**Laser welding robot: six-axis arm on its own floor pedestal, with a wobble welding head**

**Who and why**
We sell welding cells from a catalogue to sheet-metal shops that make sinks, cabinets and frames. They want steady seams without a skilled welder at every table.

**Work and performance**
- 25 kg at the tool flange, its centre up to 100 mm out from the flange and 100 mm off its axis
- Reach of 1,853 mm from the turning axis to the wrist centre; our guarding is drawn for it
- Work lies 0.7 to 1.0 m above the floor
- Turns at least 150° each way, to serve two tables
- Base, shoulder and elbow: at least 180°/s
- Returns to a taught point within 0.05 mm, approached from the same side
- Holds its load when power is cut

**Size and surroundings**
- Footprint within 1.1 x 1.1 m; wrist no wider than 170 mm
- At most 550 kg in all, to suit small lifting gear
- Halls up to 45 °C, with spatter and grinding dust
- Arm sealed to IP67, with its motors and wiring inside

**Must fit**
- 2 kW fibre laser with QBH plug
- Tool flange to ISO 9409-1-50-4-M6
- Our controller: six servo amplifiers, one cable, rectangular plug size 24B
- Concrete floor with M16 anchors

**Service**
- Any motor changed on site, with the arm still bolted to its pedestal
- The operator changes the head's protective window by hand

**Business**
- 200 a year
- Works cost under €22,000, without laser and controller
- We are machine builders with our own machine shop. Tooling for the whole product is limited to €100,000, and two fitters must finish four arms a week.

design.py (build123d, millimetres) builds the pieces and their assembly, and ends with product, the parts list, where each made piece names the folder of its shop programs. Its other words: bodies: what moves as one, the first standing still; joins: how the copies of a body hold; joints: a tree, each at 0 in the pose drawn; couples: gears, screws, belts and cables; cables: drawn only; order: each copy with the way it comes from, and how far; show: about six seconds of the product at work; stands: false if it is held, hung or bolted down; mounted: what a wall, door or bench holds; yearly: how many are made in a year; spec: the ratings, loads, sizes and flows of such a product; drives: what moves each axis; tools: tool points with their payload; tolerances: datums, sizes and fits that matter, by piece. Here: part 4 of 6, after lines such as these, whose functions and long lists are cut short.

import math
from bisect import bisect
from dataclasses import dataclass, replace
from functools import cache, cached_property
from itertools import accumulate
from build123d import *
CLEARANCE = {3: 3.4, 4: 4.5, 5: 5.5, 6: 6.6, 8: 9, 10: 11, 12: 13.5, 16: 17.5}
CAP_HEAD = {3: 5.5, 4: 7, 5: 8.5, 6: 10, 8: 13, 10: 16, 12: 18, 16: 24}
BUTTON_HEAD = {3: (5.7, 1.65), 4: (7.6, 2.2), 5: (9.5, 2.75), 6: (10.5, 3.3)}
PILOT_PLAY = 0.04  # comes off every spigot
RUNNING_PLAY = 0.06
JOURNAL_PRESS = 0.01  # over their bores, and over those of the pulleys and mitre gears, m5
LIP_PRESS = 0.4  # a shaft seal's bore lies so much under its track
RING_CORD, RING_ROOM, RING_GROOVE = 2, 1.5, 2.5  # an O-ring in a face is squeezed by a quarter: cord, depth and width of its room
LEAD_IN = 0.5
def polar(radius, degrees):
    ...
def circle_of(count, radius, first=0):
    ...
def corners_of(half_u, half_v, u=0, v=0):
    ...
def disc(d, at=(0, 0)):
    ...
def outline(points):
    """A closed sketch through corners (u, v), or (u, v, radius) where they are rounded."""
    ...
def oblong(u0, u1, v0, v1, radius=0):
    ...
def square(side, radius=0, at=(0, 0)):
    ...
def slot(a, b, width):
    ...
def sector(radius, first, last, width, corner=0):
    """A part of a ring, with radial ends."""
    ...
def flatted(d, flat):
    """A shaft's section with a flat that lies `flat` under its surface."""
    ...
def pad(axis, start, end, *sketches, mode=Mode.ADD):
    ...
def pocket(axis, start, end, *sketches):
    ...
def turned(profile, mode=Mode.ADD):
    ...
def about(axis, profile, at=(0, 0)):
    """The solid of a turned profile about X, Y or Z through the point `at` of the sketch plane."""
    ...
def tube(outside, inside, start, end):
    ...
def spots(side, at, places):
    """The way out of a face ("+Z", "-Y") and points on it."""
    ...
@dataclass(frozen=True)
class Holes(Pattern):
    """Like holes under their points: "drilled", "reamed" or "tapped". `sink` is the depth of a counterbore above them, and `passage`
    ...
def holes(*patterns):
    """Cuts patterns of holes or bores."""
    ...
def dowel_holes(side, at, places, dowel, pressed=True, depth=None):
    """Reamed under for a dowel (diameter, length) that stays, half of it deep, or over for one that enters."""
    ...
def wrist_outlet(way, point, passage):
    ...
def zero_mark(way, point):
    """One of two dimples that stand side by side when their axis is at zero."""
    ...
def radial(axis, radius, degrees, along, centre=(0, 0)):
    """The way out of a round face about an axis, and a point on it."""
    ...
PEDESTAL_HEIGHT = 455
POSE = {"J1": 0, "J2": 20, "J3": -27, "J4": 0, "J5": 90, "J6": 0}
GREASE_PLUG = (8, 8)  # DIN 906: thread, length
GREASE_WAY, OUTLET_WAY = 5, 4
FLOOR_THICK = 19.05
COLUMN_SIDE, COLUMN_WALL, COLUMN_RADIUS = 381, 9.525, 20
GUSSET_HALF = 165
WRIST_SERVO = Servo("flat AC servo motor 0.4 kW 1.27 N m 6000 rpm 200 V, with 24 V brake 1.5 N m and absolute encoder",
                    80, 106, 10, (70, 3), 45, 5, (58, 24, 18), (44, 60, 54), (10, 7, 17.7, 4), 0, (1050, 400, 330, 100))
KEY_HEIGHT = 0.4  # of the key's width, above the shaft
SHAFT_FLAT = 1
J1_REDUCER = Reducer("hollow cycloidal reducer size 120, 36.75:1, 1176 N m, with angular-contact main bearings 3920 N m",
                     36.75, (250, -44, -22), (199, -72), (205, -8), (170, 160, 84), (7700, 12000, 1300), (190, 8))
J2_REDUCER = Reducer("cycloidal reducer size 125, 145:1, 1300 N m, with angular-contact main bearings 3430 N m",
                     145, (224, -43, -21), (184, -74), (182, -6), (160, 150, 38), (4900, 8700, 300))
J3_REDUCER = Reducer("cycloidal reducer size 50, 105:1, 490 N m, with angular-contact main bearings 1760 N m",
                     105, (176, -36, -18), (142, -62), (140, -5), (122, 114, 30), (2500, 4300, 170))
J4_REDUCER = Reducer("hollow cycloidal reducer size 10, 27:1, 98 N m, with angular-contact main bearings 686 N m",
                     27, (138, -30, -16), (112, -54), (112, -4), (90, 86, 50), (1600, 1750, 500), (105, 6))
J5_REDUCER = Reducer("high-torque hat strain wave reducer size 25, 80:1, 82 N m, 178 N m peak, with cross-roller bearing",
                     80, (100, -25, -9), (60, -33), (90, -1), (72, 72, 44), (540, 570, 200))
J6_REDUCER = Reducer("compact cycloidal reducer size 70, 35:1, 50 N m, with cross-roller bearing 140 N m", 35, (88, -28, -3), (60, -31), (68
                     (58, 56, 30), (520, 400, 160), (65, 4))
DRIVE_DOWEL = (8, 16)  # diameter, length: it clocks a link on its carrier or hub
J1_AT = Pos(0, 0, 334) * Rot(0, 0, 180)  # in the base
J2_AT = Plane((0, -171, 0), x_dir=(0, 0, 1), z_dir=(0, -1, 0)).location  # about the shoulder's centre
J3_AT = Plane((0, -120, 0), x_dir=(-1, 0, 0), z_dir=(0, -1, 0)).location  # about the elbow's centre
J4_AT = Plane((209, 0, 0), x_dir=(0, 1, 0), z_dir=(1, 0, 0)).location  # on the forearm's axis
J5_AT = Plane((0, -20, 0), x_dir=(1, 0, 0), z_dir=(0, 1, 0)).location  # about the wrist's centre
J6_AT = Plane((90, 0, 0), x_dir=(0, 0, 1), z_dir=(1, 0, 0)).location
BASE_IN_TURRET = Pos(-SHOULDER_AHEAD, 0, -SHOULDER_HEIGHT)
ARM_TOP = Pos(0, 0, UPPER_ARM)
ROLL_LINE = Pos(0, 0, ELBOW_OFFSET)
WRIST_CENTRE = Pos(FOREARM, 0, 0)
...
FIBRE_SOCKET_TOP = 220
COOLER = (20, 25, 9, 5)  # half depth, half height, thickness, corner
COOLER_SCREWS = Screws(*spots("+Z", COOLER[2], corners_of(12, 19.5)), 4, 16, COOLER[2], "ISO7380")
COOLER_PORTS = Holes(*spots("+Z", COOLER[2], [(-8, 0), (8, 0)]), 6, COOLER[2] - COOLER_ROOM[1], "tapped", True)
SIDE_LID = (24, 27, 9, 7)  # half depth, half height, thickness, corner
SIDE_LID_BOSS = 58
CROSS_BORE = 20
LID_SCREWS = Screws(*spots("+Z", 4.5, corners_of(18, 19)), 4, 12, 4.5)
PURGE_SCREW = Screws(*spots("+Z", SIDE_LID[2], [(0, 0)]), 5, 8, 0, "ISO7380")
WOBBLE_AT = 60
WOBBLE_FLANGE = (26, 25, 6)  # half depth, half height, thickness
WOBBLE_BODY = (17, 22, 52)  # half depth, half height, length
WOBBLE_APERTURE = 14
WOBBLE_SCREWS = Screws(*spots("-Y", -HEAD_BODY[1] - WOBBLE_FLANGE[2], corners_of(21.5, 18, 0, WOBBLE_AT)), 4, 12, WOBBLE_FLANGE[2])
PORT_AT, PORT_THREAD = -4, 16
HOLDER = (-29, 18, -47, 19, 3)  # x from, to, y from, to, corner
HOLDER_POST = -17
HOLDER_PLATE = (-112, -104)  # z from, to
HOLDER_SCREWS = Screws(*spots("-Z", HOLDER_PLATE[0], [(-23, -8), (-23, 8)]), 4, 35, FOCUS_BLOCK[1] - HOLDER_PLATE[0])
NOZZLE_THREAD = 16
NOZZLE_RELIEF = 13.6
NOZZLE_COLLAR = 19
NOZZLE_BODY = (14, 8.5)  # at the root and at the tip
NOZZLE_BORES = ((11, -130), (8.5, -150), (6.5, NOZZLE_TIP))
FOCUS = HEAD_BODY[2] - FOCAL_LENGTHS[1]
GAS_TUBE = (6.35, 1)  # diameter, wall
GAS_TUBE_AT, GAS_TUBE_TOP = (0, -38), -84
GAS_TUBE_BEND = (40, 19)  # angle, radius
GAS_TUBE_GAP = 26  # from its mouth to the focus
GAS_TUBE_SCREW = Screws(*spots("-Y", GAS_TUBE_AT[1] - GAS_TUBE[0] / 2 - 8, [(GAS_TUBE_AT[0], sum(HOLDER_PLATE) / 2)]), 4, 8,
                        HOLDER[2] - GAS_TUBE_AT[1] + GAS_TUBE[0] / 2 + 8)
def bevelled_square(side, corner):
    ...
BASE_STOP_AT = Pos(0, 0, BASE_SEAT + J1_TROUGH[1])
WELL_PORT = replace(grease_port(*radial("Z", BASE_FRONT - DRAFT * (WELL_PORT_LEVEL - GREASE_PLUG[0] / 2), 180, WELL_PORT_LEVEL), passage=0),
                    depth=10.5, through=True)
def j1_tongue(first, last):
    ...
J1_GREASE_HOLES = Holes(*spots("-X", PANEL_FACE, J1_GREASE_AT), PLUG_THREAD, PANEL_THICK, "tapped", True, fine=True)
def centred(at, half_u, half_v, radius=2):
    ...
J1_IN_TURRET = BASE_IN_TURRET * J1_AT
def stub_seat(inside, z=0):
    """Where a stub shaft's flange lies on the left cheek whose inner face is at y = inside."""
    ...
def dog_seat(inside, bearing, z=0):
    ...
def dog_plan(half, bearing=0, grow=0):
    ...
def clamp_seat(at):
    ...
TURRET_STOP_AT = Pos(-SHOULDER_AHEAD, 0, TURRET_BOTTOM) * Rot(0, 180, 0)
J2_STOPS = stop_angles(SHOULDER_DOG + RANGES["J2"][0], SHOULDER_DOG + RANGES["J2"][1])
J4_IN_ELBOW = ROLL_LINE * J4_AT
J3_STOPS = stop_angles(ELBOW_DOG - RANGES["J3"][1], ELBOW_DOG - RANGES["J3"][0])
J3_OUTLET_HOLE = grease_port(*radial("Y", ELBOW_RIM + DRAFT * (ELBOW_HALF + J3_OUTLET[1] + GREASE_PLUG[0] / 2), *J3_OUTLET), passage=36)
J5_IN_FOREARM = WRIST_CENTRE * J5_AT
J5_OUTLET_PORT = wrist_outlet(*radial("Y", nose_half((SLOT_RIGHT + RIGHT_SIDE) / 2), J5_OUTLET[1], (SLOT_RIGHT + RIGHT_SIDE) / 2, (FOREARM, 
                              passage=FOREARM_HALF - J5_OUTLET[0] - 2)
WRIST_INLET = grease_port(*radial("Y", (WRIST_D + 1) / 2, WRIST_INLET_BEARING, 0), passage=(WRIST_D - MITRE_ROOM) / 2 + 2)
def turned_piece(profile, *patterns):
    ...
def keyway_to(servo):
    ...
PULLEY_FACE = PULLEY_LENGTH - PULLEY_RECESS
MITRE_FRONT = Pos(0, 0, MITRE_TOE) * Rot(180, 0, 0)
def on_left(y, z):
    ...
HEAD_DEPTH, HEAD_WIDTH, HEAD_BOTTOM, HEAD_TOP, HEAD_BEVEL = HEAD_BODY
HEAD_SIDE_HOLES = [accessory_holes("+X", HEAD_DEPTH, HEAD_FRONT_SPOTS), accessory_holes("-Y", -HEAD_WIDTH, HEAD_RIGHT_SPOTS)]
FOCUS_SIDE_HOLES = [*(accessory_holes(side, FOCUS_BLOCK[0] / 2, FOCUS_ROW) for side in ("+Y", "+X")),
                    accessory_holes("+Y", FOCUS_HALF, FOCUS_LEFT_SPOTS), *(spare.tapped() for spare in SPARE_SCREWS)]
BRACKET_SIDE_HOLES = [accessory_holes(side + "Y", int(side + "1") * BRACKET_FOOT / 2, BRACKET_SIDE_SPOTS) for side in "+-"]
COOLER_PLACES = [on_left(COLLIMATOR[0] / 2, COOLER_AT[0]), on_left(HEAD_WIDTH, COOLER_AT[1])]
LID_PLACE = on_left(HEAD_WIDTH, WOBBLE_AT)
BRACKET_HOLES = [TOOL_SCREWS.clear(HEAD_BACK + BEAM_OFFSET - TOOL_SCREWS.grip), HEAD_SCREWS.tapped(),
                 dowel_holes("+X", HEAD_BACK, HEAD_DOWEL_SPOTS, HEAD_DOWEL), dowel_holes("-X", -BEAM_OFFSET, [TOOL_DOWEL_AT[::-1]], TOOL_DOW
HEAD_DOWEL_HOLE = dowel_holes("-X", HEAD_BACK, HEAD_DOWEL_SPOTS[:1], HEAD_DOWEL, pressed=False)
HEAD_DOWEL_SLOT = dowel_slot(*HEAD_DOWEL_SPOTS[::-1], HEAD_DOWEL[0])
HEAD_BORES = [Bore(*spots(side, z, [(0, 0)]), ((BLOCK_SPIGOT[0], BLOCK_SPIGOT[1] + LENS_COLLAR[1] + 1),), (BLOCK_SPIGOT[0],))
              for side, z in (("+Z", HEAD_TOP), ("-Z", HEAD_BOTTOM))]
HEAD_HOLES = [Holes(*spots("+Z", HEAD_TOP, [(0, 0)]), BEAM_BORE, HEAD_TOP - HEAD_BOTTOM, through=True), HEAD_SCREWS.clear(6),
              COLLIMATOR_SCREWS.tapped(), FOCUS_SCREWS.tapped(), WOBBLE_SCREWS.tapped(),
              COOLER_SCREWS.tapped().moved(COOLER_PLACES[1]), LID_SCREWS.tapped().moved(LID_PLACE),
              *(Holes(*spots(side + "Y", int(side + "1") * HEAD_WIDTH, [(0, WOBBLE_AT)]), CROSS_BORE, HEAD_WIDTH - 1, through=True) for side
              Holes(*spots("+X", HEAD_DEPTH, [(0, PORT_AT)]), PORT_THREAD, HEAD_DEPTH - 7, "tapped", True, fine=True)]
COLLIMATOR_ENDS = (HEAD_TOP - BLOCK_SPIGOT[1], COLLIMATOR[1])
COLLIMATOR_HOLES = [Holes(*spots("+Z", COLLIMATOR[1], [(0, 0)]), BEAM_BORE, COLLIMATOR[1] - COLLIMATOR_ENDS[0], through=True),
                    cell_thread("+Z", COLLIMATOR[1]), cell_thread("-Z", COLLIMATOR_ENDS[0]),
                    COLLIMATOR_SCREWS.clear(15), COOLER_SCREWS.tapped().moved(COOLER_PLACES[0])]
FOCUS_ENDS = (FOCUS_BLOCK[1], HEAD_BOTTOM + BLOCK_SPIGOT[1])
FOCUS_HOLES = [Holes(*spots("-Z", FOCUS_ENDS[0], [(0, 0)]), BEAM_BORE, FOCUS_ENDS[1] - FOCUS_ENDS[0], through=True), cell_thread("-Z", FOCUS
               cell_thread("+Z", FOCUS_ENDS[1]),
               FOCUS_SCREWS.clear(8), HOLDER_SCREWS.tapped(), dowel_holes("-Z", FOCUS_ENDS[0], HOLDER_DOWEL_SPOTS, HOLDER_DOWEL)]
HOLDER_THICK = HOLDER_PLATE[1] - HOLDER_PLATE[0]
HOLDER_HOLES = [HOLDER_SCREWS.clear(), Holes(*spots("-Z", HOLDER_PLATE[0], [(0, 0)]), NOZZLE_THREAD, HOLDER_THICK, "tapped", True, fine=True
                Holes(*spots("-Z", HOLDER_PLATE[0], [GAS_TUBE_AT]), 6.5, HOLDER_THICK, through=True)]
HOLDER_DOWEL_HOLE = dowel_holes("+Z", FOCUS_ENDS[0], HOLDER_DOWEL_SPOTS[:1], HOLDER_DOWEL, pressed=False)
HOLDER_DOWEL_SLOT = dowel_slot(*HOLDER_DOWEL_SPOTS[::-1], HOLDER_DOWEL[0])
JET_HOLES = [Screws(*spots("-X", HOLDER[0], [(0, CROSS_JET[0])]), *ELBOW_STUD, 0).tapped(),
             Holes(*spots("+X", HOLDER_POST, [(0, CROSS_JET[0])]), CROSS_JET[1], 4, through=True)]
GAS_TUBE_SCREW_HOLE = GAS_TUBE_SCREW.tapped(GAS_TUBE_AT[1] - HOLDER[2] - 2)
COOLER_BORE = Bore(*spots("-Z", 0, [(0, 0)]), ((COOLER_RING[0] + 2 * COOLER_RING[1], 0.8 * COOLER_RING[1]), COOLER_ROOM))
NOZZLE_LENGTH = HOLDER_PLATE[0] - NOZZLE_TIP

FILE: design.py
NOZZLE_STEPS = [(d, z - HOLDER_PLATE[0]) for d, z in NOZZLE_BORES]
NOZZLE_PROFILE = [NOZZLE_STEPS[-1], (NOZZLE_BODY[1], -NOZZLE_LENGTH), (NOZZLE_BODY[0], -14), (NOZZLE_BODY[0], -5), (NOZZLE_COLLAR, -5, LEAD_IN),
                  (NOZZLE_COLLAR, 0), (NOZZLE_RELIEF, 0), (NOZZLE_RELIEF, 2.5), (NOZZLE_THREAD, 2.5), (NOZZLE_THREAD, HOLDER_THICK, 0.9),
                  (NOZZLE_STEPS[0][0], HOLDER_THICK),
                  *(corner for (d, z), (after, _) in zip(NOZZLE_STEPS, NOZZLE_STEPS[1:]) for corner in ((d, z), (after, z - 0.4)))]


def make_head_bracket():
    with BuildPart() as bracket:
        pad("X", -BEAM_OFFSET, BRACKET_STEP, square(BRACKET_FOOT, 4))
        pad("X", BRACKET_STEP, HEAD_BACK, oblong(*BRACKET_PLATE))
        add(about("X", [(0, -BEAM_OFFSET - BRACKET_PILOT), (TOOL_PILOT[0] - PILOT_PLAY, -BEAM_OFFSET - BRACKET_PILOT, LEAD_IN),
                        (TOOL_PILOT[0] - PILOT_PLAY, -BEAM_OFFSET), (0, -BEAM_OFFSET)]))
        holes(*BRACKET_HOLES, *BRACKET_SIDE_HOLES)
    return bracket.part


def make_head_body():
    with BuildPart() as body:
        pad("Z", HEAD_BOTTOM, HEAD_TOP, bevelled_plan(HEAD_DEPTH, HEAD_WIDTH, HEAD_BEVEL))
        holes(*HEAD_BORES)
        pocket("X", HEAD_BACK, HEAD_BACK + HEAD_DOWEL_HOLE.depth, HEAD_DOWEL_SLOT)
        pocket("X", HEAD_DEPTH - HEAD_FLUTE[1], HEAD_DEPTH, *(slot(*ends, HEAD_FLUTE[0]) for ends in HEAD_FLUTES))
        holes(*HEAD_HOLES, HEAD_DOWEL_HOLE, *HEAD_SIDE_HOLES)
    return body.part


def bevelled_plan(half_x, half_y, bevel):
    return outline([(x * a, y * b) for a, b, pair in ((1, 1, 1), (-1, 1, -1), (-1, -1, 1), (1, -1, -1))
                    for x, y in ((half_x, half_y - bevel), (half_x - bevel, half_y))[::pair]])


def block_spigot(face, way):
    d, height = BLOCK_SPIGOT
    turned([(0, face), (d - PILOT_PLAY, face), (d - PILOT_PLAY, face + way * height, LEAD_IN), (0, face + way * height)])


def make_collimator_housing():
    with BuildPart() as housing:
        pad("Z", HEAD_TOP, COLLIMATOR[1], square(COLLIMATOR[0], COLLIMATOR[2]))
        block_spigot(HEAD_TOP, -1)
        holes(*COLLIMATOR_HOLES)
    return housing.part


def make_focus_housing():
    with BuildPart() as housing:
        pad("Z", WINDOW_STEP, HEAD_BOTTOM, square(2 * FOCUS_HALF, FOCUS_BLOCK[2]))
        pad("Z", FOCUS_BLOCK[1], WINDOW_STEP, square(FOCUS_BLOCK[0], FOCUS_BLOCK[2]))
        block_spigot(HEAD_BOTTOM, 1)
        holes(*FOCUS_HOLES, *FOCUS_SIDE_HOLES)
    return housing.part


def make_cooling_plate():
    with BuildPart() as plate:
        pad("Z", 0, COOLER[2], centred((0, 0), *COOLER[:2], COOLER[3]))
        holes(COOLER_BORE)
        holes(COOLER_SCREWS.clear(), COOLER_PORTS)
    return plate.part


SIDE_LID_HOLES = [LID_SCREWS.clear(SIDE_LID[2] - LID_SCREWS.grip), PURGE_SCREW.tapped(SIDE_LID[2])]


def side_lid_plan():
    half_x, half_z, _, corner = SIDE_LID
    return outline([(-half_x, -half_z, corner), (half_x, -half_z, corner), (half_x, -16, 8), (SIDE_LID_BOSS / 2 + 3, 0, 18), (half_x, 16, 8),
                    (half_x, half_z, corner), (-half_x, half_z, corner)])


def make_side_lid():
    with BuildPart() as lid:
        pad("Z", 0, SIDE_LID[2], side_lid_plan())
        holes(*SIDE_LID_HOLES)
    return lid.part


def holder_post():
    return oblong(HOLDER[0], HOLDER_POST, -HOLDER[3], HOLDER[3], HOLDER[4])


def make_nozzle_holder():
    with BuildPart() as holder:
        pad("Z", *HOLDER_PLATE, oblong(*HOLDER))
        pad("Z", HOLDER_PLATE[1], FOCUS_BLOCK[1], holder_post())
        pocket("Z", FOCUS_BLOCK[1] - HOLDER_DOWEL_HOLE.depth, FOCUS_BLOCK[1], HOLDER_DOWEL_SLOT)
        holes(*HOLDER_HOLES, HOLDER_DOWEL_HOLE)
        holes(*JET_HOLES, GAS_TUBE_SCREW_HOLE)
    return holder.part


def make_nozzle():
    return turned_piece(NOZZLE_PROFILE)


def gas_tube_runs():
    """The straights before and after the bend, which aims the gas at the focus."""
    angle, radius = math.radians(GAS_TUBE_BEND[0]), GAS_TUBE_BEND[1]
    in_bend = radius * math.tan(angle / 2)
    return GAS_TUBE_TOP - FOCUS + GAS_TUBE_AT[1] / math.tan(angle) - in_bend, -GAS_TUBE_AT[1] / math.sin(angle) - GAS_TUBE_GAP - in_bend


def make_gas_tube():
    (first, last), (d, wall), (angle, radius) = gas_tube_runs(), GAS_TUBE, GAS_TUBE_BEND
    bend_end = radius - polar(radius, angle)[0], -first - polar(radius, angle)[1]
    with BuildPart() as gas_tube:
        with BuildLine(Plane.YZ):
            Line((0, 0), (0, -first))
            RadiusArc((0, -first), bend_end, -radius)
            PolarLine(bend_end, last, angle - 90)
        with BuildSketch():
            Circle(d / 2)
            Circle(d / 2 - wall, mode=Mode.SUBTRACT)
        sweep()
    return gas_tube.part


def make_backup_board():
    with BuildPart() as board:
        pad("Z", 0, BOARD_THICK, centred((0, 0), BOARD_SIZE[0] / 2, BOARD_SIZE[1] / 2, 2))
        pocket("Z", 0, BOARD_THICK, *(disc(3.2, p) for p in corners_of(*BOARD_HOLES)))
    return board.part


# ---------------------------------------------------------------- bought units


def shaft_end_thread(servo):
    _, _, end, thread = servo.shaft
    return Holes(*spots("+Z", end, [(0, 0)]), thread, 2.5 * thread + 2, "tapped")


def stator_holes(servo):
    tapped = servo is WRIST_SERVO
    return Holes(*spots("+Z", 0, servo.bolts), servo.bolt if tapped else CLEARANCE[servo.bolt], servo.flange, "tapped" if tapped else "drilled", True)


def rotor_core(servo):
    return -servo.lengths[0] + 10, -servo.flange - 6


@cache
def servo_stator(servo):
    (pilot, height), journal, (back, front) = servo.pilot, servo.journal + RUNNING_PLAY, rotor_core(servo)
    with BuildPart() as stator:
        pad("Z", -servo.flange, 0, square(servo.frame) & disc(servo.corners))
        pad("Z", -servo.lengths[0], -servo.flange, bevelled_square(servo.frame - 2, round(0.293 * (servo.frame - 2))))
        turned([(0, 0), (pilot - PILOT_PLAY, 0), (pilot - PILOT_PLAY, height, LEAD_IN), (0, height)])
        pocket("Z", -servo.lengths[0], height, disc(journal))
        pocket("Z", back - 0.05, front + 0.05, disc(servo.diameters[0] + 1))
        if servo.seal:
            pocket("Z", height - servo.seal[1], height, disc(servo.seal[0]))
        holes(stator_holes(servo))
    return stator.part


@cache
def servo_rotor(servo):
    (d, shoulder, end, _), (back, front), tail = servo.shaft, rotor_core(servo), -sum(servo.lengths) + 8
    journal, seat = servo.journal, d - 0.02 if servo.key else HUB_SEAT
    with BuildPart() as rotor:
        turned([(0, tail), (d, tail), (d, -servo.lengths[0]), (journal, -servo.lengths[0]), (journal, back), (servo.diameters[0], back),
                (servo.diameters[0], front), (journal, front), (journal, shoulder), (seat, shoulder), (seat, end, LEAD_IN), (0, end)])
        if servo.key:
            pad("Z", shoulder + 1, end - 1, oblong(d / 4, d / 2 + KEY_HEIGHT * servo.key, 0.01 - servo.key / 2, servo.key / 2 - 0.01))
        else:
            pocket("Z", shoulder, end, oblong(d / 2 - SHAFT_FLAT, d, -d, d))
        holes(shaft_end_thread(servo))
    return rotor.part


def servo_seal(motor, servo):
    return motor * Pos(0, 0, servo.pilot[1] - servo.seal[1]) * lip_seal(servo.journal, *servo.seal)


def servo_ring(motor, servo):
    return motor * Pos(0, 0, servo.pilot[1] + RING_ROOM / 2) * o_ring(*servo.ring)


def keyed_socket(mouth, z, d):
    """A round socket with its keyed plug, pointing along +x."""
    add(about("X", [(0, 12), (d - 2, 12), (d - 2, mouth - 5), (d, mouth - 5), (d, mouth, 1), (0, mouth)], (0, z)))


@cache
def servo_brake(servo):
    stator, brake, _ = servo.lengths
    with BuildPart() as housing:
        pad("Z", -stator - brake, -stator, disc(servo.diameters[1]))
        keyed_socket(*servo.sockets[0])
        pocket("Z", -stator - brake, -stator, disc(servo.shaft[0] + 7))
    return housing.part


@cache
def servo_encoder(servo):
    back, front = -sum(servo.lengths), -sum(servo.lengths[:2])
    with BuildPart() as cap:
        turned([(0, back), (servo.diameters[2], back, 2), (servo.diameters[2], front), (0, front)])
        keyed_socket(*servo.sockets[1])
        pocket("Z", back + 6, front, disc(servo.shaft[0] + 2))
    return cap.part


def main_bearing(reducer):
    """The race that the carrier runs in: diameter, back, front."""
    return reducer.carrier[0] + 6, reducer.flange[1] + 6, reducer.nose[1] - (reducer.seal[1] + 1 if reducer.seal else 3)


def carrier_back(reducer):
    return {J2_REDUCER: reducer.spigot[1] + 4, J3_REDUCER: reducer.spigot[1] + 4, J5_REDUCER: reducer.flange[1] + 3,
            J6_REDUCER: reducer.flange[1] + 3}.get(reducer, reducer.spigot[1])


def hollow_input_holes(stage):
    return stage.wheel_screws.tapped()


def grease_ways(reducer, places, start=0, end=None):
    return Holes(*spots("+Z", start, places), GREASE_WAY, start - (end or carrier_back(reducer)), through=True)


def return_way(stage):
    """In the wall of a hollow reducer's case, from its back to the front main bearing."""
    (radius, bearing), back, (race, _, front) = stage.outlet, stage.reducer.spigot[1], main_bearing(stage.reducer)
    outward, mouth = radial("Z", race / 2 - 1, bearing, front - OUTLET_WAY)
    return [Holes(*spots("-Z", back, [polar(radius, bearing)]), GREASE_WAY, front - 1.5 - back),
            Holes(-outward, (mouth,), OUTLET_WAY, radius - race / 2 + 1, through=True)]


J6_NOSE_END = J6_REDUCER.spigot[1] - 30
J6_OUTLET_PORT = wrist_outlet(*radial("Z", J6_REDUCER.flange[0] / 2, *J6_OUTLET), passage=(J6_REDUCER.flange[0] - J6_REDUCER.carrier[0]) / 2)
# A pin through this hole in the case's back bears the carrier while its dowel is pressed in
J6_ANVIL_WAY = Holes(*spots("-Z", J6_REDUCER.spigot[1], [FLANGE_DOWEL_AT]), 6, carrier_back(J6_REDUCER) - J6_REDUCER.spigot[1], through=True)
CASE_HOLES = {**{s.reducer: [s.case_screws.clear(), s.cover_screws.tapped(), *return_way(s)] for s in (J1_STAGE, J4_STAGE)},
              **{d.reducer: [d.case_screws.clear(), d.flange_screws.tapped()] for d in (J2_DRIVE, J3_DRIVE)},
              J5_REDUCER: [J5_CASE_SCREWS.tapped(),
                           Holes(*spots("-Z", J5_REDUCER.flange[1], [polar(J5_OUTLET[0], -J5_OUTLET[1])]), OUTLET_WAY, 3, through=True)],
              J6_REDUCER: [J6_CASE_SCREWS.clear(J6_REDUCER.flange[2] - J6_CASE_SCREWS.points[0].Z),
                           grease_ways(J6_REDUCER, circle_of(2, 11.5), carrier_back(J6_REDUCER), J6_NOSE_END), J6_ANVIL_WAY, J6_OUTLET_PORT,
                           zero_mark(*radial("Z", J6_REDUCER.flange[0] / 2, J6_MARK_BEARING, J6_REDUCER.flange[2] - 4))]}
J1_DOWEL_HOLE, FLANGE_DOWEL_HOLE = dowel_holes("+Z", 0, [J1_DOWEL_AT], DRIVE_DOWEL), dowel_holes("+Z", 0, [FLANGE_DOWEL_AT], FLANGE_DOWEL)
CARRIER_HOLES = {J1_REDUCER: [J1_STAGE.carrier_screws.clear(), J1_DOWEL_HOLE],
                 J2_REDUCER: [J2_DRIVE.carrier_screws.tapped(), J2_DRIVE.carrier_dowel, grease_ways(J2_REDUCER, J2_DRIVE.outlet_spots)],
                 J3_REDUCER: [J3_DRIVE.carrier_screws.tapped(), J3_DRIVE.carrier_dowel],
                 J4_REDUCER: [J4_STAGE.carrier_screws.clear()],
                 J5_REDUCER: [J5_OUTPUT_SCREWS.tapped(), grease_ways(J5_REDUCER, circle_of(2, 11.5), J5_PILOT_HEIGHT)],
                 J6_REDUCER: [TOOL_FLANGE_SCREWS.tapped(), FLANGE_DOWEL_HOLE]}
INPUT_JOURNAL, INPUT_FRONT = 14, -24

J5_PULLEY_AT = Pos(0, 0, RIGHT_PULLEY - J5_AT.position.Y) * Rot(180, 0, 0)
J6_MITRE_AT = Pos(0, 0, -J6_AT.position.X) * Rot(0, 0, -90)
J5_INPUT_HOLE, J6_INPUT_HOLE = END_SCREW.tapped().moved(J5_PULLEY_AT * Pos(0, 0, PULLEY_FACE)), END_SCREW.tapped().moved(J6_MITRE_AT * MITRE_FRONT)


def reducer_case(reducer):
    (flange, back, front), (spigot, rear), (nose, tip), (race, race_back,
                                                         race_front) = reducer.flange, reducer.spigot, reducer.nose, main_bearing(reducer)
    ahead, behind, floor = reducer.carrier[0] + 1, reducer.carrier[1], carrier_back(reducer) - 0.5
    if reducer is J5_REDUCER:
        recess = J5_PULLEY_AT.position.Z + 0.5
        rear_wall = [(behind + 1, floor), (INPUT_JOURNAL + RUNNING_PLAY, floor), (INPUT_JOURNAL + RUNNING_PLAY, recess), (20, recess), (20, rear)]
    elif reducer is J6_REDUCER:
        rear_wall = [(behind + 1, floor), (INPUT_JOURNAL + RUNNING_PLAY, floor), (INPUT_JOURNAL + RUNNING_PLAY, J6_NOSE_END),
                     (MITRE_ROOM - 4, J6_NOSE_END), (MITRE_ROOM - 4, rear)]
    else:
        rear_wall = [(behind, rear, LEAD_IN)]
    inside = behind + (reducer in (J5_REDUCER, J6_REDUCER))
    seal_d, seal_width = reducer.seal or (0, 0)
    mouth = [(seal_d, tip), (seal_d, tip - seal_width), (ahead, tip - seal_width)] if reducer.seal else [(ahead, tip)]
    return turned_piece([(spigot - PILOT_PLAY, rear, LEAD_IN), (spigot - PILOT_PLAY, back), (flange, back), (flange, front, LEAD_IN), (nose, front),
                         (nose, tip), *mouth, (ahead, race_front + 0.03),
                         (race + RUNNING_PLAY, race_front + 0.03), (race + RUNNING_PLAY, race_back - 0.03), (inside, race_back - 0.03), *rear_wall],
                        *CASE_HOLES[reducer])


def reducer_carrier(reducer):
    (ahead, behind, bore), (race, race_back, race_front), back = reducer.carrier, main_bearing(reducer), carrier_back(reducer)
    stage, drive = ({x.reducer: x for x in pair}.get(reducer) for pair in ((J1_STAGE, J4_STAGE), (J2_DRIVE, J3_DRIVE)))
    if stage:
        middle = [(stage.tube[0] + 2, 0), (stage.tube[0] + 2, INPUT_FRONT + 0.05), (bore + 4, INPUT_FRONT + 0.05), (bore + 4, INPUT_FRONT - 10.05),
                  (bore + 0.02, INPUT_FRONT - 10.05), (bore + 0.02, back)]
    elif drive:
        middle = [(drive.hub_pilot, 0, LEAD_IN), (drive.hub_pilot, -HUB_PILOT_HEIGHT - 0.5), (bore, -HUB_PILOT_HEIGHT - 0.5), (bore, back)]
    elif reducer is J5_REDUCER:
        web = J5_INPUT_FRONT + INPUT_FLOAT
        middle = [(MITRE_ROOM - PILOT_PLAY, 0), (MITRE_ROOM - PILOT_PLAY, J5_PILOT_HEIGHT, LEAD_IN), (0, J5_PILOT_HEIGHT), (0, web), (bore, web),
                  (bore, back)]
    else:
        web = J6_INPUT_FRONT + INPUT_FLOAT
        middle = [(TOOL_SPIGOT[0], 0, LEAD_IN), (TOOL_SPIGOT[0], J6_CAP_AT), (J6_CAP[0], J6_CAP_AT, LEAD_IN), (J6_CAP[0], web), (bore, web),
                  (bore, back)]
    return turned_piece([(behind - 1, back), (behind - 1, race_back), (race, race_back), (race, race_front), (ahead - PILOT_PLAY, race_front),
                         (ahead - PILOT_PLAY, 0, LEAD_IN), *middle], *CARRIER_HOLES[reducer])


def hollow_input(stage):
    outside, bore, back = stage.reducer.carrier[2] - PILOT_PLAY, stage.wheel[2], stage.wheel[1] - WHEEL_RECESS
    return turned_piece([(bore, back), (outside, back, LEAD_IN), (outside, INPUT_FRONT - 10), (outside + 3, INPUT_FRONT - 10),
                         (outside + 3, INPUT_FRONT), (bore, INPUT_FRONT)], hollow_input_holes(stage))


def input_gear(drive):
    (d, shoulder, end, _), face = drive.servo.shaft, drive.motor_face
    with BuildPart() as gear:
        turned([(d, face + shoulder + 0.5, LEAD_IN), (drive.reducer.carrier[2] - 1, face + shoulder + 0.5),
                (drive.reducer.carrier[2] - 1, drive.draw_bolt[0]), (0, drive.draw_bolt[0]), (0, face + end), (d, face + end)])
        pocket("Z", face + shoulder, face + end, oblong(0, keyway_to(drive.servo), -drive.servo.key / 2, drive.servo.key / 2))
        holes(drive.input_screw.clear())
    return gear.part


def wrist_input(reducer, seat, hole):
    """The wave generator or eccentric, with a flatted shaft for the pulley or mitre gear whose origin lies at `seat`."""
    back, end = carrier_back(reducer) - 0.45, hole.points[0].Z
    shoulder = (seat * Pos(0, 0, MITRE_BACK + MITRE_SHIM[1] if reducer is J6_REDUCER else 0)).position.Z
    front = J6_INPUT_FRONT if reducer is J6_REDUCER else J5_INPUT_FRONT
    with BuildPart() as shaft:
        turned([(0, shoulder), (INPUT_JOURNAL, shoulder), (INPUT_JOURNAL, back), (reducer.carrier[2] - 1, back), (reducer.carrier[2] - 1, front),
                (0, front)])
        pad("Z", end, shoulder, Rot(0, 0, -90 if reducer is J6_REDUCER else 0) * flatted(HUB_SEAT, SHAFT_FLAT + JOURNAL_PRESS / 2))
        holes(hole)
    return shaft.part


def mitre_gear():
    """Its pitch cone has its apex at the origin."""
    heel = GEAR_MODULE * MITRE_TEETH / 2
    on_back_cone = lambda height, across, share: Vector(heel + height * math.sqrt(0.5), across, heel - height * math.sqrt(0.5)) * share
    section = lambda share: Wire.make_polygon([on_back_cone(h, s * t, share) for s in (1, -1) for h, t in MITRE_TOOTH[::s]])
    tooth, root = Solid.make_loft([section(MITRE_FACE + 0.01), section(0.99)], ruled=True), on_back_cone(-1.9, 0, 1)
    with BuildPart() as gear:
        turned([(0, MITRE_TOE), (2 * root.X * MITRE_TOE / root.Z, MITRE_TOE), (2 * root.X, root.Z), (MITRE_HUB, root.Z + 2.7),
                (MITRE_HUB, MITRE_BACK - 2), (16, MITRE_BACK - 2), (16, MITRE_BACK), (0, MITRE_BACK)])
        add([Rot(0, 0, 360 * k / MITRE_TEETH) * tooth for k in range(MITRE_TEETH)])
        pocket("Z", 0, MITRE_BACK, flatted(SMALL_SHAFT, SHAFT_FLAT))
    return gear.part


def timing_pulley(flanged):
    """A belt is guided by the driven pulley's flanges, and slides on over the plain one at the motor."""
    rim = 0.8 * flanged
    with BuildPart() as pulley:
        pad("Z", PULLEY_HUB + rim, PULLEY_LENGTH - rim, disc(PULLEY_D))
        pocket("Z", PULLEY_HUB, PULLEY_LENGTH, *(disc(3.2, p) for p in circle_of(PULLEY_TEETH, PULLEY_D / 2 - 0.5)))
        pad("Z", 0, PULLEY_HUB, disc(16))
        for z in (PULLEY_HUB, PULLEY_LENGTH - rim) if flanged else ():
            pad("Z", z, z + rim, disc(PULLEY_D + 6))
        pocket("Z", 0, PULLEY_FACE, flatted(SMALL_SHAFT, SHAFT_FLAT))
        pocket("Z", PULLEY_FACE, PULLEY_LENGTH, disc(END_WASHER[0] + 2))
    return pulley.part


def timing_belt(span):
    """Drawn as its back; the teeth lie in the pulleys' grooves."""
    with BuildPart() as belt:
        pad("Z", PULLEY_HUB + 1, PULLEY_HUB + 1 + BELT_WIDTH, slot((0, 0), (-span, 0), PULLEY_D + 2 * BELT_BACK))
        pocket("Z", 0, PULLEY_LENGTH, slot((0, 0), (-span, 0), PULLEY_D))
    return belt.part


def bearing_rings(bore, outside, width):
    """Inner and outer ring."""
    middle = (bore + outside) / 2
    race = lambda grow: [(middle - 2 + 8 * grow, 0), (middle - 2 + 8 * grow, width / 4 - grow), (middle + 2 + grow, width / 4 - grow),
                         (middle + 2 + grow, 3 * width / 4 + grow),
                         (middle - 2 + 8 * grow, 3 * width / 4 + grow), (middle - 2 + 8 * grow, width)]
    return turned_piece([(bore, width, 0.3), (bore, 0, 0.3), *race(0)]), turned_piece([(outside, width, 0.3), (outside, 0, 0.3), *race(0.04)])


def lip_seal(track, outside, width):
    bore = track - LIP_PRESS
    return turned_piece([(bore, 0), (outside, 0), (outside, width), (outside - 4, width), (outside - 4, width / 2), (bore + 3, width / 2),
                         (bore + 3, width - 1), (bore, width - 1)])


def sealing_cap(d, thickness):
    """A steel cup in a rubber coat, its flat side on z = 0."""
    return turned_piece([(0, 0), (d, 0), (d, -thickness, LEAD_IN), (d - 4, -thickness), (d - 4, -1.5), (0, -1.5)])


def face_seal(outside, bore, height):
    """A solid back and a thin lip that leans outward."""
    return turned_piece([(bore, 0), (outside, 0), (outside, 0.45 * height), (bore + 2.4, 0.5 * height), (outside - 1, 0.9 * height),
                         (outside - 2.6, height), (bore, 0.55 * height)])


def cable_bush(guide):
    """Split, with a flange and a barb. The foam tape that fills it round the cables is left out"""
    bore, seat = guide.bush
    return turned_piece([(bore, -3, LEAD_IN), (seat - 0.6, -3), (seat + 1.2, 0), (seat + 0.3, 0), (seat + 0.3, GUIDE_THICK), (seat + 6, GUIDE_THICK),
                         (seat + 6, GUIDE_THICK + 3), (bore, GUIDE_THICK + 3, 1)])


def post_hole(thread, length):
    return Holes(*spots("+Z", length, [(0, 0)]), thread, min(2 * thread, length - 2), "tapped", True)


def post(thread, across, length, stud):
    """A hexagon standoff, seated on z = 0, with a stud below and a thread above."""
    with BuildPart() as standoff:
        with BuildSketch():
            RegularPolygon(across / 2, 6, major_radius=False)
        extrude(amount=length)
        turned([(0, -stud), (thread, -stud, 0.3), (thread, 0), (0, 0)])
        holes(post_hole(thread, length))
    return standoff.part


def washer(size, outside, thickness):
    return turned_piece(tube(outside, size + 0.4, 0, thickness))


def nut(size, across, height):
    with BuildPart() as hexagon:
        with BuildSketch():
            RegularPolygon(across / 2, 6, major_radius=False)
            Circle(size / 2, mode=Mode.SUBTRACT)
        extrude(amount=height)
    return hexagon.part


@cache
def peg(d, length):
    return turned_piece([(0, 0), (d, 0, d / 10), (d, length, d / 10), (0, length)])


def pegs(frame, pattern, dowel):
    """Dowels on the floors of their holes."""
    return [frame * place * Pos(0, 0, -pattern.depth) * peg(*dowel) for place in pattern.places()]


def stop_buffer(length):
    """It fills one end of a stop slot, from the angle 0 on, and is squeezed in by its sides."""
    _, depth, corner = STOP_SLOT
    with BuildPart() as buffer:
        pad("Z", (0.5 - depth) / 2, (depth - 0.5) / 2, sector(STOP_RADIUS, -10, length, BUFFER_WIDTH, corner))
        pocket("Z", -depth, depth, sector(STOP_RADIUS, -11, 0, 2 * BUFFER_WIDTH))
    return buffer.part


def j1_buffer(side):
    """It fills the trough from the slider to one end, and has room above it to bulge; its tongue lies loosely in the groove."""
    half, depth, corner = J1_TROUGH
    span = lambda first, last: sorted((side * first, side * last))
    with BuildPart() as buffer:
        pad("Z", -depth, 0, sector(J1_STOP_RADIUS, *span(J1_SLIDER[0] - J1_BUFFER_PRELOAD, half), J1_BUFFER_WIDTH, corner))
        pad("Z", -depth, J1_TONGUE[1] - depth, j1_tongue(*span(J1_SLIDER[0] + 4, J1_GROOVE[2])))
    return buffer.part


BULKHEAD_THREAD = Holes(*spots("+Z", PLUG_HEAD[1], [(0, 0)]), GREASE_PLUG[0], GREASE_PLUG[1] + 2, "tapped", True, fine=True)


def grease_bulkhead():
    """Seated on z = 0: a plug or a grease nipple goes into its head, and a hose into its stud."""
    return turned_piece([(4, -PLUG_LENGTH), (PLUG_THREAD, -PLUG_LENGTH, LEAD_IN), (PLUG_THREAD, 0), (PLUG_HEAD[0], 0), (*PLUG_HEAD, 1),
                         (4, PLUG_HEAD[1])], BULKHEAD_THREAD)


def grease_plug(d, length):
    with BuildPart() as plug:
        turned([(0, -length), (d, -length, LEAD_IN), (d, 0, LEAD_IN), (0, 0)])
        with BuildSketch():
            RegularPolygon(d / 4, 6, major_radius=False)
        extrude(amount=-length / 2, mode=Mode.SUBTRACT)
    return plug.part


@cache
def screw(standard, size, length):
    if standard == "ISO7380":
        head, height = BUTTON_HEAD[size]
        top = [(head, 0), (head, 0.15 * height), (0.9 * head, 0.4 * height), (0.66 * head, 0.8 * height), (0.4 * head + 0.2, height)]
    else:
        height = size
        top = [(CAP_HEAD[size], 0), (CAP_HEAD[size], height, size / 10)]
    with BuildPart() as fastener:
        turned([(0, -length), (size, -length, min(0.12 * size, 0.6)), (size, 0), *top, (0, height)])
        with BuildSketch(Plane.XY.offset(height)):
            RegularPolygon(size * (0.16 if standard == "ISO7380" else 0.4), 6, major_radius=False)
        extrude(amount=-0.55 * height, mode=Mode.SUBTRACT)
    return fastener.part


def o_ring(bore, cord):
    with BuildPart() as ring:
        Torus((bore + cord) / 2, cord / 2)
    return ring.part


def dog_ring():
    """An O-ring, as it lies round a stop dog's shank."""
    with BuildPart() as ring:
        path = dog_plan(DOG_TOOTH, grow=RING_GROOVE).outer_wire()
        with BuildSketch(Plane(path @ 0, z_dir=path % 0)):
            Circle(RING_CORD / 2)
        sweep(path=path)
    return ring.part


def harness_clamp():
    """Its two halves are drawn as one, without the foam liner that grips the cables"""
    length, width, height = CLAMP_BLOCK
    with BuildPart() as clamp:
        pad("Z", 0, height, centred((0, 0), length / 2, width / 2, 6))
        pocket("Y", -width, width, disc(CLAMP_BORE, (0, height / 2)))
        holes(CLAMP_SCREWS.clear())
    return clamp.part


def robot_socket():
    """A rectangular socket with its protective lid and two locking levers."""
    face, (half_y, half_z, height) = PANEL_FACE - SOCKET_FLANGE[2], SOCKET_HOOD
    with BuildPart() as socket:
        pad("X", face, PANEL_FACE, centred(SOCKET_AT, *SOCKET_FLANGE[:2], 4))
        pad("X", face - height, face, centred(SOCKET_AT, half_y, half_z - 2, 5))
        pad("X", face - height - 6, face - height, centred(SOCKET_AT, half_y + 2, half_z, 6))
        pad("X", PANEL_FACE, PANEL_INSIDE + 6, centred(SOCKET_AT, SOCKET_CUTOUT[0] - 0.3, SOCKET_CUTOUT[1] - 0.3))
        for side in (1, -1):
            pad("Y", SOCKET_AT[0] - 24, SOCKET_AT[0] + 24,
                outline([(x, SOCKET_AT[1] + side * z)
                         for x, z in ((face - 12, 18), (face - 22, 18), (face - 33, 27), (face - 33, 31), (face - 26, 31))]))
        holes(SOCKET_SCREWS.clear())
    return socket.part


def battery_box():
    half_y, half_z, depth = BATTERY_BOX
    with BuildPart() as box:
        pad("X", PANEL_FACE - BATTERY_FLANGE[2], PANEL_FACE, centred(BATTERY_AT, *BATTERY_FLANGE[:2], 5))
        pad("X", PANEL_FACE, PANEL_FACE + depth, centred(BATTERY_AT, half_y, half_z))
        pocket("X", PANEL_FACE - BATTERY_FLANGE[2], PANEL_FACE + depth - 4,
               *(oblong(y - CELL[0] / 2 - 0.1, y + CELL[0] / 2 + 0.1, CELL_FOOT - CELL_CONTACT[0] / 2, CELL_FOOT + CELL[1]) for y in CELL_SPOTS))
        pocket("Z", CELL_FOOT - CELL_CONTACT[0], CELL_FOOT,
               *(oblong(CELL_LINE - 6.5, CELL_LINE + 5, y - CELL_CONTACT[1] / 2, y + CELL_CONTACT[1] / 2) for y in CELL_SPOTS))
        holes(BATTERY_SCREWS.clear())
    return box.part


CELL_SPOTS = [BATTERY_AT[0] + CELL_STEP * (k - 1.5) for k in range(4)]
CELL_LINE, CELL_FOOT = PANEL_FACE + BATTERY_BOX[2] - 4 - CELL[0] / 2, BATTERY_AT[1] - CELL[1] / 2


def cell_contact():
    """A folded leaf under the cell's end, which bends it back by its own thickness."""
    height, width, thick = CELL_CONTACT
    with BuildPart() as leaf:
        pad("Y", -width / 2, width / 2,
            outline([(5, -height), (5, thick - height), (-5.5, thick - height), (0, 0), (3, -1), (3, thick - 1), (0, thick), (-6.5, -height)]))
    return leaf.part


def battery_lid():
    face = PANEL_FACE - BATTERY_FLANGE[2]
    with BuildPart() as lid:
        pad("X", face - BATTERY_LID, face, centred(BATTERY_AT, *BATTERY_FLANGE[:2], 5))
        holes(BATTERY_SCREWS.clear())
    return lid.part


def fitting(thread, length, body, height, elbow=False, shut=False):
    """A screw-in fitting or socket, seated on z = 0."""
    with BuildPart() as piece:
        turned([(0, -length), (thread, -length, 0.5), (thread, 0), (body, 0), (body, height, 1), (0, height)])
        if elbow:
            add(about("Y", [(0, 0), (body - 2, 0), (body - 2, 11), (body - 1, 11), (body - 1, 15), (0, 15)], (0, height - body / 2 - 0.5)))
            pocket("Y", 0, 15, disc(thread / 2, (0, height - body / 2 - 0.5)))
        pocket("Z", -2 if shut else -length, height - 4 if elbow else height, disc(thread / 2))
    return piece.part


def lens_cell():
    return turned_piece([(0, -LENS_CELL + 2), (18, -LENS_CELL + 2), (18, -LENS_CELL), (CELL_THREAD, -LENS_CELL, 0.8), (CELL_THREAD, 0),
                         (LENS_COLLAR[0], 0), (LENS_COLLAR[0], LENS_COLLAR[1]), (18, LENS_COLLAR[1]), (18, -1), (0, -1)])


def window_cell():
    """Two fingers turn it out by its fluted rim, and it leaves sideways over the nozzle holder."""
    rim, height = WINDOW_RIM
    with BuildPart() as cell:
        turned([(0, -WINDOW_THREAD + 2), (18, -WINDOW_THREAD + 2), (18, -WINDOW_THREAD), (CELL_THREAD, -WINDOW_THREAD, 0.8), (CELL_THREAD, 0),
                (rim, 0), (rim, height, LEAD_IN), (18, height), (18, -1), (0, -1)])
        pocket("Z", 0, height, *(disc(3, p) for p in circle_of(18, rim / 2 + 0.5)))
    return cell.part


FIBRE_CAP_FROM = FIBRE_SOCKET_TOP - COLLIMATOR[1] - 13


def fibre_socket():
    return turned_piece([(16, -LENS_CELL), (CELL_THREAD, -LENS_CELL, 0.8), (CELL_THREAD, 0), (42, 0), (42, 5, 1), (34, 5), (34, 39), (44, 39, 1),
                         (44, FIBRE_CAP_FROM), (16, FIBRE_CAP_FROM)])


def fibre_socket_cap():
    with BuildPart() as cap:
        turned([(0, FIBRE_CAP_FROM), (50, FIBRE_CAP_FROM, 1), (50, FIBRE_CAP_FROM + 13, 3), (0, FIBRE_CAP_FROM + 13)])
        pocket("Z", FIBRE_CAP_FROM, FIBRE_CAP_FROM + 13, *(disc(5, p) for p in circle_of(16, 26)))
    return cap.part


def monitor_port():
    """A pin spanner turns it by the two holes in its flange."""
    return turned_piece([(10, -10), (PORT_THREAD, -10, 0.8), (PORT_THREAD, 0), (36, 0), (36, 4, 1), (24, 4), (24, 8, 1), (10, 8), (10, 5), (0, 5),
                         (0, 3), (10, 3)], Holes(*spots("+Z", 4, circle_of(2, 14.5, 90)), 2.5, 2.5))


def wobble_drive():
    """Its cartridge lies across the beam and turns a thin wedge in it."""
    face, (half_x, half_z, length) = -HEAD_WIDTH - WOBBLE_FLANGE[2], WOBBLE_BODY
    with BuildPart() as drive:
        pad("Y", face, -HEAD_WIDTH, centred((0, WOBBLE_AT), *WOBBLE_FLANGE[:2], 4))
        pad("Y", face - length, face, centred((0, WOBBLE_AT), half_x, half_z, 4))
        pad("Y", -HEAD_WIDTH, CROSS_BORE, disc(CROSS_BORE - 0.1, (0, WOBBLE_AT)))
        pocket("Z", WOBBLE_AT - CROSS_BORE, WOBBLE_AT + CROSS_BORE, disc(WOBBLE_APERTURE))
        add(about("Z", [(0, WOBBLE_AT), (26, WOBBLE_AT), (26, WOBBLE_AT + half_z + 8), (20, WOBBLE_AT + half_z + 8), (20, WOBBLE_AT + half_z + 26, 2),
                        (0, WOBBLE_AT + half_z + 26)], (0, face - length + 17)))
        holes(WOBBLE_SCREWS.clear())
    return drive.part


# ---------------------------------------------------------------- where things stand

BASE = Pos(0, 0, PEDESTAL_HEIGHT) * Rot(0, 0, 180)
TURRET = BASE * Rot(0, 0, POSE["J1"]) * BASE_IN_TURRET.inverse()
ARM = TURRET * Rot(0, POSE["J2"], 0)
FORK = ARM * ARM_TOP
ELBOW = FORK * Rot(0, -POSE["J3"], 0)
FORE = ELBOW * ROLL_LINE * Rot(POSE["J4"], 0, 0)
WRIST = FORE * WRIST_CENTRE * Rot(0, -POSE["J5"], 0)
TOOL = WRIST * Rot(POSE["J6"], 0, 0)
HEAD = TOOL * HEAD_AT

# Each reducer's case and output
J1_CASE, J1_OUT = BASE * J1_AT, TURRET * J1_IN_TURRET
J2_CASE, J2_OUT = ARM * J2_AT, TURRET * J2_AT
J3_CASE, J3_OUT = ELBOW * J3_AT, FORK * J3_AT
J4_CASE, J4_OUT = ELBOW * J4_IN_ELBOW, FORE * J4_AT
J5_CASE, J5_OUT = FORE * J5_IN_FOREARM, WRIST * J5_AT
J6_CASE, J6_OUT = WRIST * J6_AT, TOOL * J6_AT

# Each servo, and how its rotor is turned so that the teeth mesh
J1_MOTOR = J1_CASE * Pos(*J1_STAGE.motor_spot, J1_STAGE.motor_face) * Rot(0, 0, 90)
J2_MOTOR = J2_CASE * Pos(0, 0, J2_DRIVE.motor_face) * Rot(0, 0, -90)
J3_MOTOR = J3_CASE * Pos(0, 0, J3_DRIVE.motor_face)
J4_MOTOR = J4_CASE * Pos(*J4_STAGE.motor_spot, J4_STAGE.motor_face) * Rot(0, 0, 90)
J5_MOTOR, J6_MOTOR = FORE * J5_MOTOR_AT, FORE * J6_MOTOR_AT
J1_WHEEL, J4_WHEEL = J1_CASE * Rot(0, 0, J1_STAGE.bearing), J4_CASE * Rot(0, 0, J4_STAGE.bearing)
J1_ROTOR, J4_ROTOR = (motor * Rot(0, 0, stage.bearing + 90 + 180 / stage.teeth[0]) for motor, stage in ((J1_MOTOR, J1_STAGE), (J4_MOTOR, J4_STAGE)))
CROSS = WRIST * on_left(0, 0) * Rot(0, 0, 180 / MITRE_TEETH)
MITRES = [J6_CASE * J6_MITRE_AT, CROSS]
PULLEYS = [J5_MOTOR * Pos(0, 0, WRIST_SERVO.shaft[1]), J5_CASE * J5_PULLEY_AT, J6_MOTOR * Pos(0, 0, WRIST_SERVO.shaft[1]),
           CROSS * Pos(0, 0, LEFT_PULLEY)]
END_FACES = [*(p * Pos(0, 0, PULLEY_FACE) for p in PULLEYS), *(m * MITRE_FRONT for m in MITRES)]

STUBS = [TURRET * stub_seat(TURRET_GAP), FORK * stub_seat(FORK_HALF)]
BARREL_ENDS = [ARM * on_left(BARREL_HALF, 0), ELBOW * on_left(ELBOW_HALF, 0)]
DOGS = [TURRET * dog_seat(TURRET_GAP, SHOULDER_DOG), FORK * dog_seat(FORK_HALF, ELBOW_DOG)]
BUFFERS = [[end * Pos(0, 0, -(STOP_SLOT[1] + 0.5) / 2) * Rot(0, 0, -angle) * Rot(flip, 0, 0) for angle, flip in zip(angles, (0, 180))]
           for end, angles in zip(BARREL_ENDS, (J2_STOPS, J3_STOPS))]
J1_STOPS = [BASE * BASE_STOP_AT, TURRET * TURRET_STOP_AT]
# J1 inlet and outlet; J2 inlet and outlet; J3 inlet; J4 inlet and outlet
BULKHEADS = [frame * place for frame, pattern in ((BASE, J1_GREASE_HOLES), (TURRET * RIGHT_SHOULDER.at, SHOULDER_PLUGS),
                                                  (ARM * RIGHT_ELBOW.at, ELBOW_PLUGS), (ELBOW * REAR_SEAM.at, REAR_PLUGS))
             for place in pattern.places()]
HOSE_FITTINGS = [frame * place for frame, patterns in ((J1_CASE, J1_STAGE.grease_holes), (J2_OUT, J2_DRIVE.grease_holes),
                                                       (J3_OUT, J3_DRIVE.grease_holes), (J4_CASE, J4_STAGE.grease_holes))
                 for pattern in patterns for place in pattern.places()]
# Those in the bulkheads; the port of the base's well; J3 outlet; the wrist's inlet
GREASE_PLUGS = [*(place * Pos(0, 0, PLUG_HEAD[1]) for place in BULKHEADS),
                *(frame * port.places()[0] for frame, port in ((BASE, WELL_PORT), (ELBOW, J3_OUTLET_HOLE), (WRIST, WRIST_INLET)))]
WRIST_PLUGS = [FORE * J5_OUTLET_PORT.places()[0], J6_CASE * J6_OUTLET_PORT.places()[0]]
CLAMPS = [TURRET * clamp_seat(TURRET_CLAMP), ARM * clamp_seat(ARM_CLAMP)]
GUIDES = [J1_CASE * J1_STAGE.guide_at, J4_CASE * J4_STAGE.guide_at]
FOREARM_GUIDE = FORE * Plane((GUIDE_ARM[0], 0, 0), z_dir=(1, 0, 0)).location
EARTH_STUD = BASE * Plane((PANEL_INSIDE, *EARTH_AT), z_dir=(1, 0, 0)).location
BOARD = BASE * Plane((BOARD_UNDER, *BOARD_AT), x_dir=(0, -1, 0), z_dir=(1, 0, 0)).location
GUSSETS = [Rot(0, 0, 90 * k) * Pos(COLUMN_SIDE / 2, side * GUSSET_HALF, FLOOR_THICK) * Rot(90, 0, 0) for k in range(4) for side in (1, -1)]
CELL_SEATS = [HEAD * Pos(0, 0, COLLIMATOR_ENDS[0]) * Rot(180, 0, 0), HEAD * Pos(0, 0, FOCUS_ENDS[1]),
              HEAD * Pos(0, 0, FOCUS_ENDS[0]) * Rot(180, 0, 0)]
COOLERS = [HEAD * place for place in COOLER_PLACES]

# Each set of screws: its body, what it is drawn in, and its pattern. All in the drives, and all that turn with a shaft, are set in thread lock.
SCREWS = {
    "Base bolt": ("base", BASE, BASE_BOLTS),
    "Bottom screw": ("base", BASE, BOTTOM_SCREWS),

    "Connector plate screw": ("base", BASE, PANEL_SCREWS),
    "Socket screw": ("base", BASE, SOCKET_SCREWS),
    "Battery lid screw": ("base", BASE, BATTERY_SCREWS),
    "Board screw": ("base", BASE, BOARD_SCREWS),
    "Earth screw": ("base", BASE, EARTH_SCREW),
    "J1 case screw": ("base", J1_CASE, J1_STAGE.case_screws),
    "J1 gear case screw": ("base", J1_CASE, J1_STAGE.cover_screws),
    "J1 motor screw": ("base", J1_CASE, J1_STAGE.motor_screws),
    "J1 harness plate screw": ("base", GUIDES[0], J1_STAGE.guide.screws),
    "J1 pinion screw, thread lock": ("J1 rotor", J1_ROTOR, J1_STAGE.pinion_screw),
    "J1 wheel screw": ("J1 input", J1_WHEEL, J1_STAGE.wheel_screws),
    "J1 carrier screw": ("turret", J1_OUT, J1_STAGE.carrier_screws),
    "Turret stop screw": ("turret", J1_STOPS[1], J1_STOP_SCREWS),
    "J2 dog screw": ("turret", DOGS[0], DOG_SCREWS),
    "J2 carrier screw": ("turret", J2_OUT, J2_DRIVE.carrier_screws),
    "J2 hub screw": ("turret", J2_OUT, J2_DRIVE.hub_screws),
    "J2 stub screw": ("turret", STUBS[0], HATCH_SCREWS),
    "Turret earth screw": ("turret", STUBS[0], TURRET_EARTH_SCREW),
    "Turret clamp screw": ("turret", CLAMPS[0], CLAMP_SCREWS),
    "Left shoulder cover screw": ("turret", TURRET * LEFT_SHOULDER.at, LEFT_SHOULDER.screws),
    "Right shoulder cover screw": ("turret", TURRET * RIGHT_SHOULDER.at, RIGHT_SHOULDER.screws),
    "J2 case screw": ("upper arm", J2_CASE, J2_DRIVE.case_screws),
    "J2 flange screw": ("upper arm", J2_CASE, J2_DRIVE.flange_screws),
    "J2 motor screw": ("upper arm", J2_CASE, J2_DRIVE.motor_screws),
    "J2 draw bolt": ("J2 rotor", J2_CASE, J2_DRIVE.input_screw),
    "J3 carrier screw": ("upper arm", J3_OUT, J3_DRIVE.carrier_screws),
    "J3 hub screw": ("upper arm", J3_OUT, J3_DRIVE.hub_screws),
    "J3 stub screw": ("upper arm", STUBS[1], STUB_SCREWS),
    "J3 dog screw": ("upper arm", DOGS[1], DOG_SCREWS),
    "Arm clamp screw": ("upper arm", CLAMPS[1], CLAMP_SCREWS),
    "Left elbow cover screw": ("upper arm", ARM * LEFT_ELBOW.at, LEFT_ELBOW.screws),
    "Right elbow cover screw": ("upper arm", ARM * RIGHT_ELBOW.at, RIGHT_ELBOW.screws),
    "J3 case screw": ("elbow", J3_CASE, J3_DRIVE.case_screws),
    "J3 flange screw": ("elbow", J3_CASE, J3_DRIVE.flange_screws),
    "J3 motor screw": ("elbow", J3_CASE, J3_DRIVE.motor_screws),
    "J3 draw bolt": ("J3 rotor", J3_CASE, J3_DRIVE.input_screw),
    "J4 case screw": ("elbow", J4_CASE, J4_STAGE.case_screws),
    "J4 gear case screw": ("elbow", J4_CASE, J4_STAGE.cover_screws),
    "J4 motor screw": ("elbow", J4_CASE, J4_STAGE.motor_screws),
    "J4 harness plate screw": ("elbow", GUIDES[1], J4_STAGE.guide.screws),
    "J4 pinion screw, thread lock": ("J4 rotor", J4_ROTOR, J4_STAGE.pinion_screw),
    "J4 wheel screw": ("J4 input", J4_WHEEL, J4_STAGE.wheel_screws),
    "Rear cover screw": ("elbow", ELBOW * REAR_SEAM.at, REAR_SEAM.screws),
    "J4 carrier screw": ("forearm", J4_OUT, J4_STAGE.carrier_screws),
    "Cheek screw": ("forearm", FORE, CHEEK_SCREWS),
    "J5 case screw": ("forearm", J5_CASE, J5_CASE_SCREWS),
    "J5 plate screw": ("forearm", J5_MOTOR, PLATE_SCREWS),
    "J6 plate screw": ("forearm", J6_MOTOR, PLATE_SCREWS),
    "J5 motor screw": ("forearm", J5_MOTOR, WRIST_MOTOR_SCREWS),
    "J6 motor screw": ("forearm", J6_MOTOR, WRIST_MOTOR_SCREWS),
    "Right belt cover screw": ("forearm", FORE * RIGHT_BELT.at, RIGHT_BELT.screws),
    "Left belt cover screw": ("forearm", FORE * LEFT_BELT.at, LEFT_BELT.screws),
    "Harness bracket screw": ("forearm", FORE, GUIDE_SCREWS),
    "Wiring cover screw": ("forearm", FORE * WIRING_SEAM.at, WIRING_SEAM.screws),
    "J5 motor pulley screw": ("J5 rotor", END_FACES[0], END_SCREW),
    "J5 input pulley screw": ("J5 input", END_FACES[1], END_SCREW),
    "J6 motor pulley screw": ("J6 rotor", END_FACES[2], END_SCREW),
    "Cross shaft pulley screw": ("cross shaft", END_FACES[3], END_SCREW),
    "J6 input gear screw": ("J6 input", END_FACES[4], END_SCREW),
    "Cross shaft gear screw": ("cross shaft", END_FACES[5], END_SCREW),
    "J5 output screw": ("wrist", J5_OUT, J5_OUTPUT_SCREWS),
    "J6 case screw": ("wrist", J6_CASE, J6_CASE_SCREWS),
    "Tool flange screw": ("flange", J6_OUT, TOOL_FLANGE_SCREWS),
    "Bracket screw": ("flange", HEAD, TOOL_SCREWS),
    "Head screw": ("flange", HEAD, HEAD_SCREWS),
    "Collimator screw": ("flange", HEAD, COLLIMATOR_SCREWS),
    "Focus housing screw": ("flange", HEAD, FOCUS_SCREWS),
    "Lens block screw": ("flange", HEAD, SPARE_SCREWS[0]),
    "Window block screw": ("flange", HEAD, SPARE_SCREWS[1]),
    "Front lens block screw": ("flange", HEAD, SPARE_SCREWS[2]),
    "Nozzle holder screw": ("flange", HEAD, HOLDER_SCREWS),
    "Gas tube screw": ("flange", HEAD, GAS_TUBE_SCREW),
    "Wobble drive screw": ("flange", HEAD, WOBBLE_SCREWS),
    "Side lid screw": ("flange", HEAD * LID_PLACE, LID_SCREWS),
    "Purge port screw": ("flange", HEAD * LID_PLACE, PURGE_SCREW),
    "Upper cooling plate screw": ("flange", COOLERS[0], COOLER_SCREWS),
    "Lower cooling plate screw": ("flange", COOLERS[1], COOLER_SCREWS),
}


def screws(name):
    _, frame, pattern = SCREWS[name]
    return [frame * place * screw(pattern.standard, pattern.size, pattern.length) for place in pattern.places()]


# ---------------------------------------------------------------- harness

UP, DOWN, AHEAD, BEHIND, LEFT, RIGHT = (0, 0, 1), (0, 0, -1), (1, 0, 0), (-1, 0, 0), (0, 1, 0), (0, -1, 0)
FRAMES = {"base": BASE, "turret": TURRET, "upper arm": ARM, "elbow": ELBOW, "forearm": FORE}
BEND_RADIUS = 4.5  # diameters, where there is room
J4_BUSH_AT = (J4_IN_ELBOW * J4_STAGE.guide_at).position.X
# The cables are torsion-rated to 360 degrees a metre either way; the wrist's have 0.59 m between their two bushes for the 200 of J4
J4_COIL = (240, 448, 40, 1.5)  # x from, to, radius, turns
SOCKET_INSIDE, BOARD_PLUGS = PANEL_INSIDE + 6, BOARD_UNDER + BOARD_THICK + 7
ENCODER_PLUGS = {f"J{k + 1}": (14, -37.5 + 15 * k) for k in range(6)}  # on the board
FEED_PLUG, BATTERY_PLUG = (-22, -8), (-14, 36)


def point(frame, *at):
    return [round(v, 4) for v in (frame * Pos(*at)).position]


def way(frame, *along):
    return [round(v, 6) for v in (frame * Pos(*along)).position - frame.position]


def on(body, *corners):
    return [(body, (FRAMES[body] * Pos(corner)).position) for corner in corners]


def lane(corners, u, v):
    """One cable's corners in a flat bundle: u along its links' x, v across the bundle's thickness."""
    middle, out = [p for _, p in corners], []
    for k, (body, here) in enumerate(corners[1:-1], 1):
        before, after, across = (here - middle[k - 1]).normalized(), (middle[k + 1] - here).normalized(), Vector(way(FRAMES[body], *AHEAD))
        ahead = (before + after).normalized()
        out.append((body, here + across * u + across.cross(ahead).normalized() * (v / ahead.dot(after))))
    return out
